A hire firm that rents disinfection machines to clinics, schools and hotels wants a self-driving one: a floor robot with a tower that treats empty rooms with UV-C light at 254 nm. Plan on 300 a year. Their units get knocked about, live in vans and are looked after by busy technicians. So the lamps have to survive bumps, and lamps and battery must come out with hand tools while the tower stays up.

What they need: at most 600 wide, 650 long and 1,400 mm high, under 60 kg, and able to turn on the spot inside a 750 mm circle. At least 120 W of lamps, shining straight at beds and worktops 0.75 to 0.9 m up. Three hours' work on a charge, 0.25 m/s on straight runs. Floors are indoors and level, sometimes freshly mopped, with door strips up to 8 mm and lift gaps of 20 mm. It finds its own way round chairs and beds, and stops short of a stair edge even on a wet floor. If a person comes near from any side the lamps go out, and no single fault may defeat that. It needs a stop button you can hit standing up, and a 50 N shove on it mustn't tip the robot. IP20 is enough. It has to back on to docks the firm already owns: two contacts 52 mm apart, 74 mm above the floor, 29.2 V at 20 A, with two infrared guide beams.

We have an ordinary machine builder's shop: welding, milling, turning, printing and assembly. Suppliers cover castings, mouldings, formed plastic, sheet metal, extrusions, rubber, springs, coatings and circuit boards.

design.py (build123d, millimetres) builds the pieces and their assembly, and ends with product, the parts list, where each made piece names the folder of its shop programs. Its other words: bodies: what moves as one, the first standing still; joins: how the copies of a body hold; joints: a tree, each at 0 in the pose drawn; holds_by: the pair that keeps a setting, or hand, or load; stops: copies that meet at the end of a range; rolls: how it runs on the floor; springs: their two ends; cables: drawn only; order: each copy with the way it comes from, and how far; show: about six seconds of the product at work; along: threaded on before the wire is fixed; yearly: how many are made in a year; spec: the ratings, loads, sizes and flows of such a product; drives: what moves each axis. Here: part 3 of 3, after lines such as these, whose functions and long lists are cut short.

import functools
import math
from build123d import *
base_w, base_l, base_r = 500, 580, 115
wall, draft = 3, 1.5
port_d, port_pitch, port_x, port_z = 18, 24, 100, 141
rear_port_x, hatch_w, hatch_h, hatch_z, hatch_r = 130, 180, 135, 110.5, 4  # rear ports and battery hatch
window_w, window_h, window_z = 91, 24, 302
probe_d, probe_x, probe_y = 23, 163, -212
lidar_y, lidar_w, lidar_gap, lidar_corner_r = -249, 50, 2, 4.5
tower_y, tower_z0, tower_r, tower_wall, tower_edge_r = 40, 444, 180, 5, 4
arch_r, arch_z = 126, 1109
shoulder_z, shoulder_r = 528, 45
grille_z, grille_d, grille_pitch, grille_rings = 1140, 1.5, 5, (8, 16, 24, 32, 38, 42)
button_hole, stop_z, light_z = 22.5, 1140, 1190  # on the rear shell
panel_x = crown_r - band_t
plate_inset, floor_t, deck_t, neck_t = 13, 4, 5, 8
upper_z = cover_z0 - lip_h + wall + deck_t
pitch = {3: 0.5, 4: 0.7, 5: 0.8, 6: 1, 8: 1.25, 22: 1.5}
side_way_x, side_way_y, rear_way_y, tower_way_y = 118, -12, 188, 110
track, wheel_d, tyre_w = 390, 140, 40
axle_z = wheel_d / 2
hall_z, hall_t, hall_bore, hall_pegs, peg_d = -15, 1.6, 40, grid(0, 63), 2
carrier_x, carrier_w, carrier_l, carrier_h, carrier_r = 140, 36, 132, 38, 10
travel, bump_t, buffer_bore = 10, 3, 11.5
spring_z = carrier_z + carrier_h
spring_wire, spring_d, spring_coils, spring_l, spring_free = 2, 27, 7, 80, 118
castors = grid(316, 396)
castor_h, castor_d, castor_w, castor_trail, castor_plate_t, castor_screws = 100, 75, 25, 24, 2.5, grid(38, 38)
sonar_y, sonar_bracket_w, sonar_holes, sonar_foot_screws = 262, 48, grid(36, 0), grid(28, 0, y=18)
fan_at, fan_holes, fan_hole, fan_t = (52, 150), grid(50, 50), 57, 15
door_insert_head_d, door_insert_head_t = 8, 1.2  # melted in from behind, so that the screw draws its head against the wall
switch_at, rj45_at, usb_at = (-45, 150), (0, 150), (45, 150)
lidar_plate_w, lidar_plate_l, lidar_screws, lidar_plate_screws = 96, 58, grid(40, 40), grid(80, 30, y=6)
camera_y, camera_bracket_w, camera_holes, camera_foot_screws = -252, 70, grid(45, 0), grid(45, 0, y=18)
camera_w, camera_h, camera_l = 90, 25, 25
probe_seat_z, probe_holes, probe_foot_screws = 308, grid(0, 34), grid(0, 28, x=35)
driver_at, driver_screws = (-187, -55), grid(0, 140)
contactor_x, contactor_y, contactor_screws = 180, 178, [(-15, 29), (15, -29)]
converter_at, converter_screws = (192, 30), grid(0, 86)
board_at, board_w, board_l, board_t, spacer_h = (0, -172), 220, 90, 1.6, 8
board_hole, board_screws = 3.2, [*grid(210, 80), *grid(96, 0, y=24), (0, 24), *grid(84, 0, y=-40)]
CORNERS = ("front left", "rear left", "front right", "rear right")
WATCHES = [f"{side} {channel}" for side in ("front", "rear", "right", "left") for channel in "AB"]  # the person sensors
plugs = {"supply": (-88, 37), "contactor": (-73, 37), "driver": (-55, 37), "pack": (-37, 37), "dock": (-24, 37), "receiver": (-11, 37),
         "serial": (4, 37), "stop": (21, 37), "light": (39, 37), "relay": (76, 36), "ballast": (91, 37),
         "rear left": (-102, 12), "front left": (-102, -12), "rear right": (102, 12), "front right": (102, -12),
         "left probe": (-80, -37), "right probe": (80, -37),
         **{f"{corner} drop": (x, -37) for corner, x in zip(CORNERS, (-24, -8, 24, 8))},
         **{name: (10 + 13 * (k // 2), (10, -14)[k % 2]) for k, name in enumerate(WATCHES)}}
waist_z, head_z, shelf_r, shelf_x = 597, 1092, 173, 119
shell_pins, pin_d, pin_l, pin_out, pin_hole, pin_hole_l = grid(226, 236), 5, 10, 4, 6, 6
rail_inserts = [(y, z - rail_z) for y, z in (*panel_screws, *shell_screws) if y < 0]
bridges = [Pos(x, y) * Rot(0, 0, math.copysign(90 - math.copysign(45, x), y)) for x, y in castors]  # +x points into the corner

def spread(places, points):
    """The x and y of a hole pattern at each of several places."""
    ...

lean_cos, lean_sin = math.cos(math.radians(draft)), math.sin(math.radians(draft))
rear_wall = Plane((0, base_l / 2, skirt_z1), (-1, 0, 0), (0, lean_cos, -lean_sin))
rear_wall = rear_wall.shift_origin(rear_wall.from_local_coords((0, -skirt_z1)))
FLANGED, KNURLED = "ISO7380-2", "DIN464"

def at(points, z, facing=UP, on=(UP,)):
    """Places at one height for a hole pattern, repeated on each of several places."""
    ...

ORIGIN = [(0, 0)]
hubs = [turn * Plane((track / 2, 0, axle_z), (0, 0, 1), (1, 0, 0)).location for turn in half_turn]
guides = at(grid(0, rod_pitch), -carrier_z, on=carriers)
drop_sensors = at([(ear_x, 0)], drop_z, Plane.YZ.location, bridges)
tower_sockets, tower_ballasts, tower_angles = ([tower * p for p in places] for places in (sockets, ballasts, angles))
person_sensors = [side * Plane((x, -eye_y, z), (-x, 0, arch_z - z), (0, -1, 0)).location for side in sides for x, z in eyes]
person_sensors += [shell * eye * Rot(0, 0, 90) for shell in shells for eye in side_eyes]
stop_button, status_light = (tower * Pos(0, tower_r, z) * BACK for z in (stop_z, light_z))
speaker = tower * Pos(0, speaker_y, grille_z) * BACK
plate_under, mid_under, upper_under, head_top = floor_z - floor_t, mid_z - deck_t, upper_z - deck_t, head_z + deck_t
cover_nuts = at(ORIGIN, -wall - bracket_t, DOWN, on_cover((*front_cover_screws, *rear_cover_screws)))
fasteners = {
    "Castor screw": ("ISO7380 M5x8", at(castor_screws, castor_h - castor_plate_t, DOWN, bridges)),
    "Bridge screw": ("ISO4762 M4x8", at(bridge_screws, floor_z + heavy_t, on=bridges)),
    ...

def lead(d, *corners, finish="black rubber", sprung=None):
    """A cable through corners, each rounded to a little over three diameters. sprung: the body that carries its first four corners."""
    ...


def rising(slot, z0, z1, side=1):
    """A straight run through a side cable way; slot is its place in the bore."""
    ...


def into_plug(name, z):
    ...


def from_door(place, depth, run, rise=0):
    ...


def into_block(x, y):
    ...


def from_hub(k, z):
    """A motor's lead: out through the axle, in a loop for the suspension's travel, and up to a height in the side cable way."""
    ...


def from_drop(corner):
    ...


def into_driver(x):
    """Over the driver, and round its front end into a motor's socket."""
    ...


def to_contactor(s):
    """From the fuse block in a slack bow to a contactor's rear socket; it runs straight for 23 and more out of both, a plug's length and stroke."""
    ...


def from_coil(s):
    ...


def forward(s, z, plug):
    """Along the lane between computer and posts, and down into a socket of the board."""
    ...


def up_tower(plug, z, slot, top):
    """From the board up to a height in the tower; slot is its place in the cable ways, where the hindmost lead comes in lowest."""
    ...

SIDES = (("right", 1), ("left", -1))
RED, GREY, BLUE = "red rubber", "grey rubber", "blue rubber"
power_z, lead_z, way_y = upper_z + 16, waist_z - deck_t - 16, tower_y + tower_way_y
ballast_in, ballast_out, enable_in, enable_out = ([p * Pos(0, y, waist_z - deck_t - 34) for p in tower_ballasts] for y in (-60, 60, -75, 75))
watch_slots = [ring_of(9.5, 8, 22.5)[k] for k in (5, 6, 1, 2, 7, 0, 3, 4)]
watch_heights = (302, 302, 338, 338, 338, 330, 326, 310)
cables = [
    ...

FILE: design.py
    lead(7, (-contactor_x, contactor_y - 29, power_z), (-contactor_x, 116, power_z), (-160, 80, power_z), (driver_at[0], 44, power_z),
         (driver_at[0], driver_at[1] + 66, power_z)),
    lead(5, *from_hub(0, 230), (110, 40, 230), (-110, 40, 230), *rising((1, 9), 230, 320, -1), (-165, 10, 320), *into_driver(-12), sprung="right carrier"),
    lead(5, *from_hub(1, 320), *into_driver(12), sprung="left carrier"),
    *[lead(2, hub * Pos(21.5, 0, -10), hub * Pos(21.5, 0, hall_z), finish=GREY, sprung=f"{name} carrier") for hub, (name, _) in zip(hubs, SIDES)],
    lead(6, *to_contactor(1)),
    lead(6, (contactor_x, contactor_y - 29, power_z), (contactor_x, 114, power_z), (130, 70, 340), *rising((0, 8), 340, 500),
         ballast_in[0].position - (0, 0, 58), ballast_in[0]),
    *[lead(d, ends[0], ends[0].position - (0, 0, 22), starts[1].position - (0, 0, 22), starts[1]) for d, ends, starts in
      ((5, ballast_out, ballast_in), (3, enable_out, enable_in))],
    lead(3, *into_plug("ballast", 334)[::-1], (125, -90, 334), *rising((0, -8), 334, 480), enable_in[0].position - (0, 0, 58), enable_in[0], finish=GREY),
    *[lead(3.5, socket * Pos(-23, 0, lead_z), socket * Pos(0, 0, lead_z), socket * Pos(0, 0, waist_z), finish="white silicone")
      for socket in tower_sockets],
    lead(4, *into_block(40, 204)[::-1], (80, 204, 286), (125, 200, 286), *[(x, converter_at[1] + 20, 286) for x in (125, converter_at[0] - 32)]),
    lead(4, *[(x, converter_at[1], 286) for x in (converter_at[0] - 32, 110)], (110, 70, 286), (74, 70, 286)),
    lead(3, *[(converter_at[0] - 18, converter_at[1] + y, 278) for y in (41, 66)], (125, 165, 278), (fan_at[0] + 30, 165, 278)),
    lead(4, *into_block(-40, 200)[::-1], *forward(-1, 318, "supply")),
    *[lead(3.5, *from_coil(s), *forward(s, upper_z + 42, plug)) for s, plug in ((-1, "contactor"), (1, "relay"))],
    lead(3.5, *[(x, driver_at[1] - 30, upper_z + 22) for x in (driver_at[0] + 51.5, -105)], *into_plug("driver", 302), finish=GREY),
    lead(3.5, (plugs["serial"][0], -29, 296), *into_plug("serial", 296), finish=GREY),
    *[lead(3.5, (s * (port_x + 29), -sonar_y - 3, port_z), (s * 146, -sonar_y - 3, port_z), (s * 146, -230, 150), (s * 97, -160, 172), (s * 97, -90, 172),
           (s * 116, -55, 172), *rising((6, -7), 172, 302, s), (s * 128, -160, 302), *into_plug(f"front {name}", 302), finish=GREY) for name, s in SIDES],
    *[lead(3.5, (s * (rear_port_x + 29), sonar_y + 3, port_z), (s * 174, sonar_y + 3, port_z), (s * 174, 232, 150), (s * 97, 210, 172), (s * 97, 45, 172),
           *rising((-6, 3), 172, 326, s), (s * 116, -125, 326), *into_plug(f"rear {name}", 326), finish=GREY) for name, s in SIDES],
    *[lead(3, *from_drop(f"front {name}"), (s * 97, -175, 180), (s * 97, -80, 180), (s * 112, -48, 180), *rising((0, -3), 180, 312, s),
           (s * 120, -185, 312), *into_plug(f"front {name} drop", 312), finish=GREY) for name, s in SIDES],
    *[lead(3, *from_drop(f"rear {name}"), (s * 104, 170, 164), (s * 104, 45, 164), *rising((0, 3), 164, 319, s), (s * 124, -195, 319),
           *into_plug(f"rear {name} drop", 319), finish=GREY) for name, s in SIDES],
    *[lead(3.5, (s * probe_x, probe_y, probe_seat_z - 8), (s * probe_x, probe_y, 285), (s * 138, probe_y, 285), (s * 112, probe_y, 302),
           *into_plug(f"{name} probe", 302), finish=GREY) for name, s in SIDES],
    lead(4, (0, lidar_y, mid_under - 5), (0, lidar_y, 164), (97, -185, 164), (97, -70, 164), *rising((-6, -7), 164, 305), (74, side_way_y - 7, 305),
         finish=BLUE),
    lead(4, *[(x, camera_y - camera_l / 2, window_z) for x in (49, 92)], (92, -220, 326), (68, -150, 326), (62, -90, 315),
         (45, -55, 307), (45, -29, 307), finish=BLUE),
    lead(4.5, *from_door(rj45_at, 34, 24), (0, 222, 168), (0, rear_way_y + 8, 168), (0, rear_way_y + 8, 312), (0, 168, 312),
         (-20, 130, 295), (-20, 89, 295), finish=BLUE),
    lead(4, *from_door(usb_at, 34, 24), (-16, 226, 177), (0, rear_way_y - 8, 177), (0, rear_way_y - 8, 295), (20, 130, 295), (20, 89, 295), finish=BLUE),
    lead(4, *up_tower("stop", 302, (0, 4), stop_z), stop_button * Pos(0, 0, -45), finish="yellow rubber"),
    lead(3.5, *up_tower("light", 302, (0, -4), light_z), status_light * Pos(0, 0, -45), finish=GREY),
    *[lead(2.5, *up_tower(name, z, slot, 1125), sensor * Pos(7, 0, -45), sensor * Pos(7, 0, -21), finish=GREY)
      for name, z, slot, sensor in zip(WATCHES, watch_heights, watch_slots, person_sensors)],

    lead(3.5, (-45, 89, 305), (-45, 115, 305), (-45, 130, 362), (-4, way_y, 362), (-4, way_y, grille_z), speaker * Pos(0, 0, 60), speaker * Pos(0, 0, 25)),
]


# ---------------------------------------------------------------- product

def made(name, material, finish, **more):
    return {name: {"folder": name.lower().replace(" ", "_"), "material": material, "finish": finish, **more}}


def bought(name, what, finish, grams, material="ABS", **more):
    return {name: {"bought": what, "finish": finish, "grams": grams, "material": material, **more}}


def thread(d, start, end, male=False):
    return {"male": male, "d": d, "pitch": pitch[d], "from": list(start), "to": list(end)}


def bought_screw(name, designation):
    kind, size = designation.split()
    if kind not in (FLANGED, KNURLED):
        return {name: {"bought": designation}}
    d, length = map(int, size[1:].split("x"))
    what, grams = {FLANGED: ("button head screw with flange, ISO 7380-2", {4: 1.5, 5: 2.7}[d]),
                   KNURLED: ("knurled thumb screw with hexagon socket, DIN 464", 9)}[kind]
    return bought(name, f"{what}, M{d} x {length}", "zinc steel", grams, "steel", threads=[thread(d, (0, 0, 0), (0, 0, -length), male=True)])


def some(name, first, count=1):
    return [f"{name}-{k}" for k in range(first, first + count)]


def share(name, k, count):
    """The copies that belong to the k-th of several like groups."""
    return some(name, (k - 1) * count + 1, count)


def put(copies, way=None, travel=40):
    copies = [copies] if isinstance(copies, str) else copies
    return {"put": copies, "from": [round(v, 4) for v in way], "travel": travel} if way else {"put": copies}


def drive(name, way, k=1, groups=1, travel=30):
    """Drives in the screws of that name, or those of the k-th of several groups."""
    return put(share(name, k, len(fasteners[name][1]) // groups), way, travel)


def group(name, *steps):
    return {"group": name, "steps": list(steps)}


ABOVE_IT, BELOW_IT, AHEAD, BEHIND = (0, 0, 1), (0, 0, -1), (0, -1, 0), (0, 1, 0)
OUTSIDE, INSIDE = tuple(rear_wall.z_dir), tuple(-rear_wall.z_dir)
ALUMINIUM, BENDING_ALUMINIUM, STEEL, SHEET_STEEL = "aluminium 6061-T6", "aluminium 5052-H32", "mild steel S235", "steel DC01"
WHITE, BLACK = "white plastic", "black plastic"
M22 = [thread(22, (0, 0, 0), (0, 0, -16), male=True)]
CASTOR = "swivel castor, polyurethane wheel 75 mm, 60 kg"
STATOR = "frameless outrunner stator 93 x 20, 27 slots, 24 V 110 W"
DOCK = "docking contact block, 2 poles, 30 A, with a fused sense outlet"
CONTACTOR = "DC contactor 40 A with mirror contact and feed-through for minus, coil 24 V 2 W"


def wheel_unit(k, s):
    out, inward = (s, 0, 0), (-s, 0, 0)
    bearing = lambda name: [f"{name} bearing inner ring-{k}", f"{name} bearing outer ring-{k}"]
    return [
        group(f"rotor {k}", put(f"Hub drum-{k}"), put(bearing("Drum"), inward, 60), put(f"Magnet ring-{k}", inward, 50), put(f"Tyre-{k}", inward, 50)),
        group(f"stator {k}", put(f"Axle-{k}"), put([f"Stator-{k}", f"Winding-{k}"], out, 50), put(f"Hall board-{k}", inward, 70)),
        group(f"cover {k}", put(f"Hub cover-{k}"), put(bearing("Cover"), out, 30), put(f"Shaft seal-{k}", inward, 20), put(f"Encoder ring-{k}", out, 20),
              put(f"Cover O-ring-{k}", out, 20)),
        # a press with a guide leads the stator into the magnets, which would snatch it
        group(f"hub {k}", put(f"@rotor {k}"), put(f"@stator {k}", inward, 60), put(f"@cover {k}", inward, 70), drive("Hub screw", inward, k, 2),
              put(f"Lead bush-{k}", inward, 20)),
        group(f"wheel unit {k}", put(f"Wheel carrier-{k}"), put(share("Guide bush", k, 2), ABOVE_IT, 60), put(f"@hub {k}", BELOW_IT, 120),
              put(f"Axle clamp-{k}", BELOW_IT), drive("Clamp screw", BELOW_IT, k, 2)),
    ]


def castor_unit(k):
    """The screw above the wheel is started from behind; the fork is swung aside to tighten it."""
    seats = dict(zip(share("Castor screw", k, 4), at(castor_screws, 0, on=[bridges[k - 1]])))
    corner = tuple(Plane(drop_sensors[k - 1]).z_dir)
    *free, last = sorted(seats, key=lambda copy: seats[copy].position.Y)
    return group(f"castor {k}", put(f"Castor bridge-{k}"), put(share("Castor nut", k, 4), ABOVE_IT, 10),
                 put([f"Castor {n}-{k}" for n in ("plate", "fork", "wheel")], BELOW_IT, 80), put(free, BELOW_IT, 110),
                 {"put": [last], "path": [[0, 0, -10], [0, 90, 0]]}, put(f"Drop sensor-{k}", corner), drive("Drop sensor screw", corner, k, 4))


def tower_shell(k, name, *steps):
    way = BEHIND if k == 1 else AHEAD
    first = 2 * k - 1
    return [*[group(f"rail {n}", put(f"Shell rail-{n}"), put(share("Rail insert", n, len(rail_inserts)), (1 if n in (1, 4) else -1, 0, 0), 15))
              for n in (first, first + 1)],
            group(name, put(f"Tower {name}-1"), put([f"@rail {first}"], way, 150), put([f"@rail {first + 1}"], way, 150),
                  put(share("Person sensor", k, 2), way), *steps)]


def fit_shell(name, way):
    """A shell comes in just above the pins, is set down on them, and is screwed to both reflectors."""
    seats = list(enumerate((seat.position for seat in fasteners["Shell screw"][1]), 1))
    return [{"put": [f"@{name}"], "path": [[0, 0, pin_out + 1], [0, way * 260, 0]]},
            *[put([f"Shell screw-{k}" for k, p in seats if p.X * s > 0 and (p.Y - tower_y) * way > 0], (s, 0, 0), 30) for _, s in SIDES]]


def fit_panel(k, s):
    """A side panel's foot is dipped in behind the shoulder, and its top swung on to the heads of the shell screws."""
    return [{"put": [f"@panel {k}"], "turn": {"at": [s * panel_x, tower_y, shoulder_z + shoulder_r / 2], "axis": [0, s, 0], "angle": 3},
             "path": [[0, 0, 20], [s * 80, 0, 0]]}, drive("Panel screw", (s, 0, 0), k, 2)]


def into_side_walls(name):
    return [drive(name, (s * lean_cos, 0, lean_sin), k, 2) for k, (_, s) in enumerate(SIDES, 1)]


# Service: main and charge fuse, dust screens and the gate's screws face the hatch, and with the gate off the battery is drawn out by its handle.
# Two screws free the rear cover and four the base cover, which bares the upper deck with the tower standing and shut. A straight driver passes
# the tower to the screws of board, driver, converter and contactors; computer and fan lie under it, and have thumb screws.
# With its guard off, a lamp has 21 mm of room on each side and 16 above it. Crown and side panels come off while the shells stay fast.
# On a stand, with the door off, the skirt drops and bares castors, sensors and wheel units; a hub then comes out downward after its clamp's four screws.
order = [
    *wheel_unit(1, 1), *wheel_unit(2, -1),
    *[castor_unit(k) for k in range(1, 5)],
    *[group(f"rod {k}", put(f"Guide rod-{k}"), put(f"Bump washer-{k}", ABOVE_IT, 70)) for k in range(1, 5)],
    *[group(f"sonar {k}", put(f"Sonar bracket-{k}"), put(f"Sonar-{k}", AHEAD if k < 3 else BEHIND), drive("Sonar screw", BEHIND if k < 3 else AHEAD, k, 4))
      for k in range(1, 5)],
    group("holder", put("Battery holder-1"), put("Battery pad-1", BEHIND)),
    group("gate", put("Battery gate-1"), put("Battery pad-2", AHEAD), put(["Main fuse-1", "Charge fuse-1"], BEHIND), drive("Fuse screw", BEHIND)),
    group("tray", put("Battery tray-1"), put(some("Gate nut", 1, 2), AHEAD, 10)),
    group("fuse bracket", put("Fuse bracket-1"), put(some("Fuse block nut", 1, 2), AHEAD, 10)),
    *[group(f"cover bracket {k}", put(f"Cover bracket-{k}"), put(f"Cover nut-{k}", tuple(Plane(nut).z_dir), 10)) for k, nut in enumerate(cover_nuts, 1)],
    group("collar", put("Collar-1"), put(some("Collar spacer", 1, 4), BELOW_IT, 10)),
    *[group(f"panel {k}", put(f"Side panel-{k}"), put(share("Guard nut", k, 4), (-s, 0, 0), 10)) for k, s in ((1, 1), (2, -1))],
    *[group(f"probe bracket {k}", put(f"Probe bracket-{k}"), put(share("Bracket nut", k, 2), BELOW_IT, 10)) for k in (1, 2)],
    *[group(f"angle {k}", put(f"Shelf angle-{k}"), put(share("Shelf nut", k, 2), BELOW_IT, 10)) for k in (1, 2)],
    group("speaker bracket", put("Speaker bracket-1"), put(some("Bracket nut", 5, 4), AHEAD, 10)),
    group("skirt", put("Skirt-1"), put(some("Door insert", 1, 4), INSIDE, 15)),
    group("door", put("Service door-1"), put(some("Dock nut", 1, 4), INSIDE, 10), put(["Dock block-1", *some("Charging contact", 1, 2)], OUTSIDE),
          drive("Dock screw", OUTSIDE), put("Dock receiver-1", OUTSIDE), drive("Receiver screw", OUTSIDE),
          put(["Main switch-1", "Network socket-1", "USB socket-1"], OUTSIDE, 60), put(some("Ring nut", 1, 3), INSIDE, 45)),
    group("crown", put("Crown-1"), *[put(f"Person sensor-{k + 1}", tuple(-Plane(person_sensors[k]).z_dir)) for k in range(4, 8)]),
    group("scanner", put("Lidar plate-1"), put("Lidar-1", ABOVE_IT), drive("Lidar screw", BELOW_IT)),
    group("middle deck", put("Middle deck-1"), put(some("Grommet", 1, 3), ABOVE_IT, 15), put(some("Slot post", 1, 4), ABOVE_IT),
          drive("Slot post screw", BELOW_IT), put("@scanner", BELOW_IT, 90), drive("Lidar plate screw", BELOW_IT), put(some("Dust screen", 1, 2), BELOW_IT),
          *[put(f"@sonar {k}", BELOW_IT, 70) for k in range(1, 5)], drive("Sonar foot screw", BELOW_IT, travel=70)),
    group("upper deck", put("Upper deck-1"), put(some("Grommet", 4, 3), ABOVE_IT, 15), put("Slot liner-2", BELOW_IT), drive("Upper liner screw", BELOW_IT)),
    group("column", put("Column foot-1"), put("Column-1", ABOVE_IT), drive("Column foot screw", BELOW_IT),
          put("@angle 1", BEHIND), put("@angle 2", AHEAD), drive("Angle bolt", BEHIND, travel=110), put(some("Angle nut", 1, 2), AHEAD, 20)),
    group("waist", put("Waist shelf-1"), put(some("Shell pin", 1, 4), ABOVE_IT, 15), put("Grommet-7", ABOVE_IT, 15),
          put(some("Ballast", 1, 2), BELOW_IT), drive("Ballast screw", BELOW_IT), put(some("Lamp socket", 1, 4), ABOVE_IT), drive("Socket screw", ABOVE_IT)),
    group("bay", put("Bay liner-1"), put("Sill blank-1", BELOW_IT)),
    *[group(f"reflector {k}", put(f"Reflector-{k}"), put(share("Tab nut", k, 2), BELOW_IT, 10), put(share("Clip nut", k, 2), (-s, 0, 0), 10),
            put(share("Lamp clip", k, 2), (s, 0, 0), 70), drive("Clip screw", (s, 0, 0), k, 2)) for k, s in ((1, 1), (2, -1))],
    group("head", put("Head shelf-1"), put("Grommet-8", ABOVE_IT, 15), put("@speaker bracket", ABOVE_IT), drive("Speaker foot screw", ABOVE_IT),
          put("Speaker-1", BEHIND), drive("Speaker screw", BEHIND), put("Speaker gasket-1", AHEAD)),
    *tower_shell(1, "front", put("@bay", BEHIND, 200)),
    *tower_shell(2, "rear", put(["Stop button-1", "Status light-1"], BEHIND, 60), put(some("Ring nut", 4, 2), AHEAD, 50)),

    put("Floor plate-1"), *[put(f"@castor {k}", ABOVE_IT, 60) for k in range(1, 5)], drive("Bridge screw", ABOVE_IT),
    put(some("Droop buffer", 1, 4), ABOVE_IT), put("@wheel unit 1", ABOVE_IT, 80), put("@wheel unit 2", ABOVE_IT, 80),
    *[put(f"@rod {k}", ABOVE_IT, 110) for k in range(1, 5)], drive("Lower rod screw", BELOW_IT),
    put(some("Suspension spring", 1, 4), ABOVE_IT, 100), put(some("Spring seat", 1, 4), ABOVE_IT, 70),
    *[put(share("E-clip", k, 2), (-s, 0, 0), 25) for k, s in ((1, 1), (2, -1))],
    put(some("Floor post", 1, 4), ABOVE_IT, 160), drive("Lower post screw", BELOW_IT),
    put("@tray", ABOVE_IT, 160), put("@holder", ABOVE_IT, 160), drive("Holder screw", ABOVE_IT), drive("Tray screw", ABOVE_IT),
    put("@middle deck", ABOVE_IT, 60), drive("Upper post screw", ABOVE_IT), drive("Upper rod screw", ABOVE_IT),
    put("Slot liner-1", ABOVE_IT, 100), drive("Lower liner screw", ABOVE_IT), put(some("Post stud", 1, 4), ABOVE_IT), put("@upper deck", ABOVE_IT, 70),
    put(some("Neck post", 1, 4), ABOVE_IT),
    put(["Motor driver-1", "Drive contactor-1", "Lamp relay-1", "Computer-1", "Converter-1", "Camera bracket-1", "Fan-1"], ABOVE_IT, 150),
    *[put(f"@probe bracket {k}", ABOVE_IT, 150) for k in (1, 2)], put("@fuse bracket", ABOVE_IT, 150),
    *[put(f"@cover bracket {k}", ABOVE_IT, 60) for k in range(1, 7)], drive("Deck unit screw", ABOVE_IT), drive("Computer screw", ABOVE_IT),
    drive("Fan screw", ABOVE_IT), put("Fuse block-1", BEHIND, 60), drive("Fuse block screw", BEHIND),
    put("Depth camera-1", AHEAD), drive("Camera screw", BEHIND),
    put(some("Range probe", 1, 2), ABOVE_IT), drive("Probe screw", ABOVE_IT), put(some("Board spacer", 1, len(board_screws)), ABOVE_IT),
    put("Control board-1", ABOVE_IT), drive("Board screw", ABOVE_IT),
    put("Neck plate-1", ABOVE_IT), put(some("Neck grommet", 1, 2), ABOVE_IT, 15), drive("Neck screw", ABOVE_IT),
    put("@collar", ABOVE_IT), drive("Collar screw", ABOVE_IT),
    put("@column", ABOVE_IT, 60), drive("Tower bolt", ABOVE_IT), put("@waist", ABOVE_IT, 560), drive("Shelf screw", ABOVE_IT),
    put("@reflector 1", ABOVE_IT, 520), put("@reflector 2", ABOVE_IT, 520), drive("Lower tab screw", ABOVE_IT), put("@head", ABOVE_IT),
    drive("Column head screw", ABOVE_IT), drive("Upper tab screw", ABOVE_IT),
    *fit_shell("front", -1), *fit_shell("rear", 1), *fit_panel(1, 1), *fit_panel(2, -1),
    put("@crown", ABOVE_IT, 190),
    *[step for k, s in ((1, 1), (2, -1))
      for step in (drive("Crown screw", (s, 0, 0), k, 2), {"put": share("UV lamp", k, 2), "path": [[0, 0, 8], [s * 80, 0, 0]]},
                   put(f"Lamp guard-{k}", (s, 0, 0)), drive("Guard screw", (s, 0, 0), k, 2))],
    {"put": ["Base cover-1"], "path": [[0, -360, 0], [0, 0, 80], [0, -240, 0]]}, *into_side_walls("Cover screw"),
    put("Rear cover-1", BEHIND, 200), *into_side_walls("Rear cover screw"),
    put("@skirt", BELOW_IT, 200), drive("Skirt screw", BELOW_IT),
    put("Battery-1", BEHIND, 480), put("@gate", BEHIND, 160), drive("Gate screw", BEHIND, travel=130),
    put("@door", OUTSIDE, 60), drive("Door screw", OUTSIDE),
]

hub_joins = [("Stator", "Axle", "glue"), ("Hall board", "Stator", "glue"), ("Lead bush", "Axle", "press"),
             ("Drum bearing inner ring", "Axle", "glue"), ("Cover bearing inner ring", "Axle", "glue"),  # retaining compound
             ("Magnet ring", "Hub drum", "glue"), ("Tyre", "Hub drum", "glue"), ("Drum bearing outer ring", "Hub drum", "press"),
             ("Cover bearing outer ring", "Hub cover", "press"), ("Shaft seal", "Hub cover", "press"), ("Encoder ring", "Hub cover", "glue")]
pressed = [  # what is pressed in, its host, how many hosts, and how many in each
    ("Bump washer", "Guide rod", 4, 1), ("Droop buffer", "Guide rod", 4, 1), ("Castor nut", "Castor bridge", 4, 4),
    ("Shelf nut", "Shelf angle", 2, 2), ("Tab nut", "Reflector", 2, 2), ("Clip nut", "Reflector", 2, 2), ("Dock nut", "Service door", 1, 4),
    ("Bracket nut", "Probe bracket", 2, 2), ("Guard nut", "Side panel", 2, 4), ("Gate nut", "Battery tray", 1, 2), ("Fuse block nut", "Fuse bracket", 1, 2),
    ("Cover nut", "Cover bracket", 6, 1), ("Shell pin", "Waist shelf", 1, 4),
    ("Rail insert", "Shell rail", 4, len(rail_inserts)), ("Door insert", "Skirt", 1, 4),  # melted in with a hot tip
    ("Charging contact", "Dock block", 1, 2),  # moulded in by the block's maker
]
SPRUNG = ("Wheel carrier", "Axle clamp", "Axle", "Lead bush", "Stator", "Winding", "Hall board", "Drum bearing inner ring", "Cover bearing inner ring")
TURNING = ("Hub drum", "Hub cover", "Tyre", "Magnet ring", "Encoder ring", "Drum bearing outer ring", "Cover bearing outer ring", "Shaft seal", "Cover O-ring")
wheels = [f"{name} wheel" for name, _ in SIDES]

product = {
    "name": "Indoor UV-C service robot with tower",
    "yearly": 300,
    "pieces": {
        **made("Skirt", "ABS", WHITE),
        **made("Slot liner", "ABS", BLACK),
        **made("Base cover", "ABS", WHITE),
        **made("Rear cover", "ABS", WHITE),
        **made("Collar", "ABS", BLACK),
        **made("Tower front", "ABS", WHITE),
        **made("Tower rear", "ABS", WHITE),
        **made("Bay liner", "ABS", BLACK),
        **made("Sill blank", "ABS", BLACK),
        **made("Shell rail", "ABS", WHITE),
        **made("Service door", BENDING_ALUMINIUM, "white paint"),
        **made("Cover bracket", BENDING_ALUMINIUM, "aluminium"),
        **made("Side panel", BENDING_ALUMINIUM, "black paint"),
        **made("Crown", BENDING_ALUMINIUM, "black paint"),
        **made("Reflector", BENDING_ALUMINIUM, "aluminium"),
        **made("Floor plate", STEEL, "black paint"),
        **made("Middle deck", ALUMINIUM, "aluminium"),
        **made("Upper deck", ALUMINIUM, "aluminium"),
        **made("Neck plate", ALUMINIUM, "aluminium"),
        **made("Column foot", ALUMINIUM, "aluminium"),
        **made("Waist shelf", ALUMINIUM, "aluminium"),
        **made("Head shelf", ALUMINIUM, "aluminium"),
        **made("Axle clamp", ALUMINIUM, "aluminium"),
        **made("Floor post", ALUMINIUM, "aluminium"),
        **made("Slot post", ALUMINIUM, "aluminium"),
        **made("Neck post", ALUMINIUM, "aluminium"),
        **made("Wheel carrier", ALUMINIUM, "aluminium"),
        **made("Hub drum", ALUMINIUM, "aluminium"),
        **made("Hub cover", ALUMINIUM, "aluminium"),
        **made("Castor bridge", SHEET_STEEL, "zinc steel"),
        **made("Shelf angle", SHEET_STEEL, "zinc steel"),
        **made("Battery tray", SHEET_STEEL, "zinc steel"),
        **made("Battery holder", SHEET_STEEL, "zinc steel"),
        **made("Battery gate", SHEET_STEEL, "zinc steel"),
        **made("Fuse bracket", SHEET_STEEL, "zinc steel"),
        **made("Sonar bracket", SHEET_STEEL, "zinc steel"),
        **made("Camera bracket", SHEET_STEEL, "zinc steel"),
        **made("Probe bracket", SHEET_STEEL, "zinc steel"),
        **made("Speaker bracket", SHEET_STEEL, "zinc steel"),
        **made("Lidar plate", SHEET_STEEL, "zinc steel"),
        **made("Column", "aluminium 6063-T6", "aluminium"),
        **made("Axle", "steel C45", "blackened steel"),
        **made("Guide rod", "hardened shaft steel", "steel"),
        **made("Spring seat", "acetal (POM)", BLACK),
        **made("Suspension spring", "spring steel", "blackened steel"),
        **made("Lamp guard", "stainless steel 304", "stainless steel"),
        **made("Control board", "FR4", "green plastic"),

        **{name: piece for row, (designation, _) in fasteners.items() for name, piece in bought_screw(row, designation).items()},
        "Post stud": {"bought": "ROD M8x35"},
        "Angle nut": {"bought": "ISO7040 M6"},
        "Shell pin": {"bought": f"ISO2338 {pin_d}x{pin_l}"},
        "E-clip": {"bought": "DIN6799 10"},
        "Rail insert": {"bought": "INSERT M4x6"},
        "Cover O-ring": {"bought": "ORING 101.5x1.5"},
        "Tab nut": {"bought": "CLINCH M4"},
        "Clip nut": {"bought": "CLINCH M3"},
        "Bracket nut": {"bought": "CLINCH M3"},
        "Dock nut": {"bought": "CLINCH M4"},
        "Cover nut": {"bought": "CLINCH M4"},
        "Guard nut": {"bought": "CLINCH M4"},
        "Gate nut": {"bought": "CLINCH M4"},
        "Fuse block nut": {"bought": "CLINCH M4"},
        "Castor nut": {"bought": "CLINCH M5"},
        "Shelf nut": {"bought": "CLINCH M5"},
        "Drum bearing inner ring": {"bought": "BEARING 6002"},
        "Drum bearing outer ring": {"bought": "BEARING 6002"},
        "Cover bearing inner ring": {"bought": "BEARING 6003"},
        "Cover bearing outer ring": {"bought": "BEARING 6003"},
        **bought("Guide bush", "linear ball bushing LM12LUU, 12 x 21 x 57, sealed and greased", "steel", 80, "steel"),
        **bought("Door insert", "headed heat-set insert M4 for walls of 3", "brass", 0.6, "brass",
                 threads=[thread(4, (0, 0, 0), (0, 0, -wall - door_insert_head_t))]),
        **bought("Board spacer", "hexagon spacer M3 x 8, male and female", "brass", 2, "brass",
                 threads=[thread(3, (0, 0, 0), (0, 0, -deck_t), male=True), thread(3, (0, 0, spacer_h), (0, 0, spacer_h - 6))]),
        **bought("Collar spacer", "round ABS spacer 4.5 x 10 x 4", BLACK, 0.3),
        **bought("Ring nut", "panel ring nut M22 x 1.5", BLACK, 2, "PA6", threads=[thread(22, (0, 0, 0), (0, 0, -5))]),
        **bought("Grommet", "rubber grommet for hole 32, panel 5", "black rubber", 4, "rubber"),
        **bought("Neck grommet", "rubber grommet for hole 32, panel 8", "black rubber", 5, "rubber"),
        **bought("Lead bush", "rubber cable bush 5 x 7.2 x 10", "black rubber", 1, "rubber"),
        **bought("Droop buffer", "rubber buffer ring 11.5 x 22 x 10", "black rubber", 3, "rubber"),
        **bought("Bump washer", "rubber washer 11.5 x 20 x 3", "black rubber", 1, "rubber"),
        **bought("Battery pad", "self-adhesive foam pad 74 x 16 x 6", "black foam", 1, "foam"),
        **bought("Speaker gasket", "self-adhesive foam ring 62 x 70 x 25", "black foam", 1, "foam"),
        **bought("Dust screen", "open-cell filter mat 70 x 50 x 5", "black foam", 1, "foam"),
        **bought("Castor plate", CASTOR, "zinc steel", 95, "steel"),
        **bought("Castor fork", CASTOR, "zinc steel", 130, "steel"),
        **bought("Castor wheel", CASTOR, "grey rubber", 95, "TPU"),
        **bought("Stator", STATOR, "steel", 560, "steel"),
        **bought("Winding", STATOR, "copper", 240, "copper"),
        **bought("Magnet ring", "frameless outrunner rotor 104 x 22, 30 poles", "steel", 250, "steel"),
        **bought("Hall board", "ring board 5 V with three Hall latches on legs and an encoder head, 4096 counts", "green plastic", 18, "FR4"),
        **bought("Encoder ring", "magnetic pole ring 48 x 60 x 1.7, 32 pole pairs", "dark grey plastic", 6, "PA6"),
        **bought("Tyre", "solid rubber tyre 140 x 40", "black rubber", 195, "rubber"),
        **bought("Shaft seal", "radial shaft seal 17 x 28 x 5", "black rubber", 4, "rubber NBR"),
        **bought("Battery", "LiFePO4 battery pack 25.6 V 40 Ah with protection, thermistor, coulomb counter with isolated RS-485, handle, "
                 "shrouded sockets and one-way charge port", "blue plastic", 9200),
        **bought("Main fuse", "MIDI fuse 30 A 58 V in its holder", BLACK, 45),
        **bought("Charge fuse", "MIDI fuse 25 A 58 V in its holder", BLACK, 45),
        **bought("Fuse block", "blade fuse block, 6 ways with negative bus, 32 V 100 A", BLACK, 170),
        **bought("Drive contactor", CONTACTOR, "grey plastic", 190),
        **bought("Lamp relay", CONTACTOR, "grey plastic", 190),
        **bought("Motor driver", "two-channel hub servo driver 24 V, 2 x 15 A, RS-485, with enable and quick-stop inputs and dynamic brake",
                 "black paint", 430, "aluminium"),
        **bought("Computer", "fanless computer 12 V 20 W with Wi-Fi and RS-232", "dark grey paint", 850, "aluminium"),
        **bought("Converter", "DC-DC converter 24 V to 12 V 5 A", "aluminium", 190, "aluminium"),
        **bought("Lidar", "2D lidar 270 degrees, 12 V 2 W, Ethernet", "#202124 plastic", 130,
                 threads=[thread(3, (x, y, 0), (x, y, 6)) for x, y in lidar_screws]),
        **bought("Depth camera", "stereo depth camera, USB 5 V 2 W", "#2b2b2b plastic", 75,
                 threads=[thread(3, (x, 0, 0), (x, -6, 0)) for x, _ in camera_holes]),
        **bought("Sonar", "ultrasonic ranger 40 kHz, 5 V, RS-485", BLACK, 18, threads=[thread(3, (x, 0, 0), (x, -6, 0)) for x, _ in sonar_holes]),
        **bought("Range probe", "ultrasonic probe 5 V, RS-485", BLACK, 16),
        **bought("Drop sensor", "infrared drop sensor 5 V with background suppression, beam 10 degrees, 5 ms, output high on floor", BLACK, 10),
        **bought("Dock receiver", "infrared docking receiver with four eyes, 5 V, RS-485", BLACK, 15),
        **bought("Person sensor", "miniature passive infrared sensor 5 V, output low on alarm, while starting and without supply", BLACK, 3),
        **bought("Speaker", "loudspeaker 57 mm, 4 ohm 3 W", BLACK, 70),
        **bought("Fan", "fan 60 x 15, 12 V 2 W", BLACK, 45),
        **bought("Main switch", "latching switch 22 mm, 24 V DC 30 A", "stainless steel", 45, "stainless steel", threads=M22),
        **bought("Stop button", "emergency stop button 22 mm, head 40, 2 NC, 24 V 3 A", "red plastic", 40, threads=M22),
        **bought("Status light", "illuminated reset button 22 mm, 1 NO, LED 24 V 0.4 W", "green plastic", 18, threads=M22),
        **bought("Network socket", "RJ45 panel coupler 22 mm", BLACK, 16, threads=M22),
        **bought("USB socket", "USB-A panel coupler 22 mm", BLACK, 14, threads=M22),
        **bought("Dock block", DOCK, BLACK, 45),
        **bought("Charging contact", DOCK, "brass", 10, "brass"),
        **bought("Ballast", "electronic ballast 24 V DC for 2 x 36 W, with enable input and lamp-out shutdown", "white paint", 230, "aluminium"),
        **bought("Lamp socket", "lamp holder 2G11", BLACK, 20, "PBT-GF30 V0"),
        **bought("UV lamp", "UV-C twin tube lamp 36 W, 254 nm, 2G11", "#cfe6ff glass", 105, "glass"),
        **bought("Lamp clip", "spring clip for twin tube lamp", "stainless steel", 5, "stainless spring steel 301", flexible=True),
    },
    "bodies": {
        "frame": ["Floor plate-1"],
        **{f"{name} carrier": [*(f"{n}-{k}" for n in SPRUNG), *share("Guide bush", k, 2), *share("Clamp screw", k, 4)] for k, (name, _) in enumerate(SIDES, 1)},
        **{f"{name} wheel": [*(f"{n}-{k}" for n in TURNING), *share("Hub screw", k, 6)] for k, (name, _) in enumerate(SIDES, 1)},
        **{f"{corner} castor {part}": [f"Castor {part}-{k}"] for k, corner in enumerate(CORNERS, 1) for part in ("fork", "wheel")},
    },
    "joins": [
        *[[f"{a}-{k}", f"{b}-{k}", how] for k in (1, 2) for a, b, how in hub_joins],
        *[[copy, f"{host}-{k}", "press"] for name, host, hosts, count in pressed for k in range(1, hosts + 1) for copy in share(name, k, count)],
        *[[copy, "Speaker bracket-1", "press"] for copy in some("Bracket nut", 5, 4)],
        *[[f"E-clip-{k}", f"Guide rod-{k}", "snap"] for k in range(1, 5)],
        *[[copy, "Crown-1", "glue"] for copy in some("Person sensor", 5, 4)],
        *[[copy, f"Tower {shell}-1", "glue"] for k, shell in ((1, "front"), (2, "rear")) for name in ("Shell rail", "Person sensor")
          for copy in share(name, k, 2)],
        *[[f"Lamp clip-{k}", f"UV lamp-{k}", "clamp"] for k in range(1, 5)],
        *[[copy, f"Wheel carrier-{k}", "glue"] for k in (1, 2) for copy in share("Guide bush", k, 2)],  # retaining compound, cured on the rods
        *[[copy, "Collar-1", "glue"] for copy in some("Collar spacer", 1, 4)],
        ["Battery pad-1", "Battery holder-1", "glue"], ["Battery pad-2", "Battery gate-1", "glue"], ["Sill blank-1", "Bay liner-1", "glue"],
        *[[copy, "Middle deck-1", "glue"] for copy in some("Dust screen", 1, 2)],  # held by hook tape, and pulled off for washing
        ["Bay liner-1", "Tower front-1", "glue"], ["Speaker gasket-1", "Speaker bracket-1", "glue"],
    ],
    "joints": [
        *[joint for name, s in SIDES for joint in (
            {"name": f"{name} suspension", "type": "slide", "on": "frame", "moves": f"{name} carrier", "at": [s * carrier_x, 0, axle_z], "axis": [0, 0, 1],
             "range": [-travel, travel], "holds_by": "load"},  # the floor holds it against its springs; lifted, it drops to the buffers
            {"name": f"{name} wheel", "type": "hinge", "on": f"{name} carrier", "moves": f"{name} wheel", "at": [s * track / 2, 0, axle_z],
             "axis": [1, 0, 0]})],
        *[joint for corner, (x, y) in zip(CORNERS, castors) for joint in (
            {"name": f"{corner} swivel", "type": "hinge", "on": "frame", "moves": f"{corner} castor fork", "at": [x, y, castor_h - 7], "axis": [0, 0, 1]},
            {"name": f"{corner} castor wheel", "type": "hinge", "on": f"{corner} castor fork", "moves": f"{corner} castor wheel",
             "at": [x, y + castor_trail, castor_d / 2], "axis": [1, 0, 0]})],
    ],
    "stops": [{"joint": f"{name} suspension", "at": end, "between": pair} for k, (name, _) in enumerate(SIDES, 1)
              for end, pair in ((-travel, [f"Wheel carrier-{k}", f"Droop buffer-{2 * k}"]), (travel, [f"Guide bush-{2 * k}", f"Bump washer-{2 * k}"]))],
    "springs": [{"copy": f"Suspension spring-{k + 1}", "from": ["frame", [x, y, spring_z + spring_l]], "to": [f"{SIDES[k // 2][0]} carrier", [x, y, spring_z]]}
                for k, (x, y) in enumerate(spread(guides, ORIGIN))],
    "drives": [{"joint": wheel, "by": [f"Stator-{k}", f"Magnet ring-{k}"], "rated": 3.3, "peak": 7, "speed": 1200, "brake": False}
               for k, wheel in enumerate(wheels, 1)],
    "rolls": {"along": [0, -1, 0], "wheels": [*[[wheel, f"Tyre-{k}"] for k, wheel in enumerate(wheels, 1)],
                                              *[[f"{corner} castor wheel", f"Castor wheel-{k}"] for k, corner in enumerate(CORNERS, 1)]]},
    "cables": cables,
    "order": order,
    "show": [
        {"move": {"roll": 400}, "seconds": 1.4},
        {"light": True, "seconds": 0.8},
        {"move": {"right suspension": 8, "left suspension": 8}, "seconds": 0.4},
        {"move": {"right suspension": 0, "left suspension": 0}, "seconds": 0.4},
        {"move": {"roll": 650}, "seconds": 0.9},
        {"move": {f"{corner} swivel": 180 for corner in CORNERS}, "seconds": 0.7},
        {"move": {"roll": 0}, "seconds": 2.2},
    ],
    "spec": {"grams": 50000, "size": [base_w, base_l, arch_z + arch_r], "volts": 25.6, "watts": 230, "ip": 20, "run_hours": 3},
}
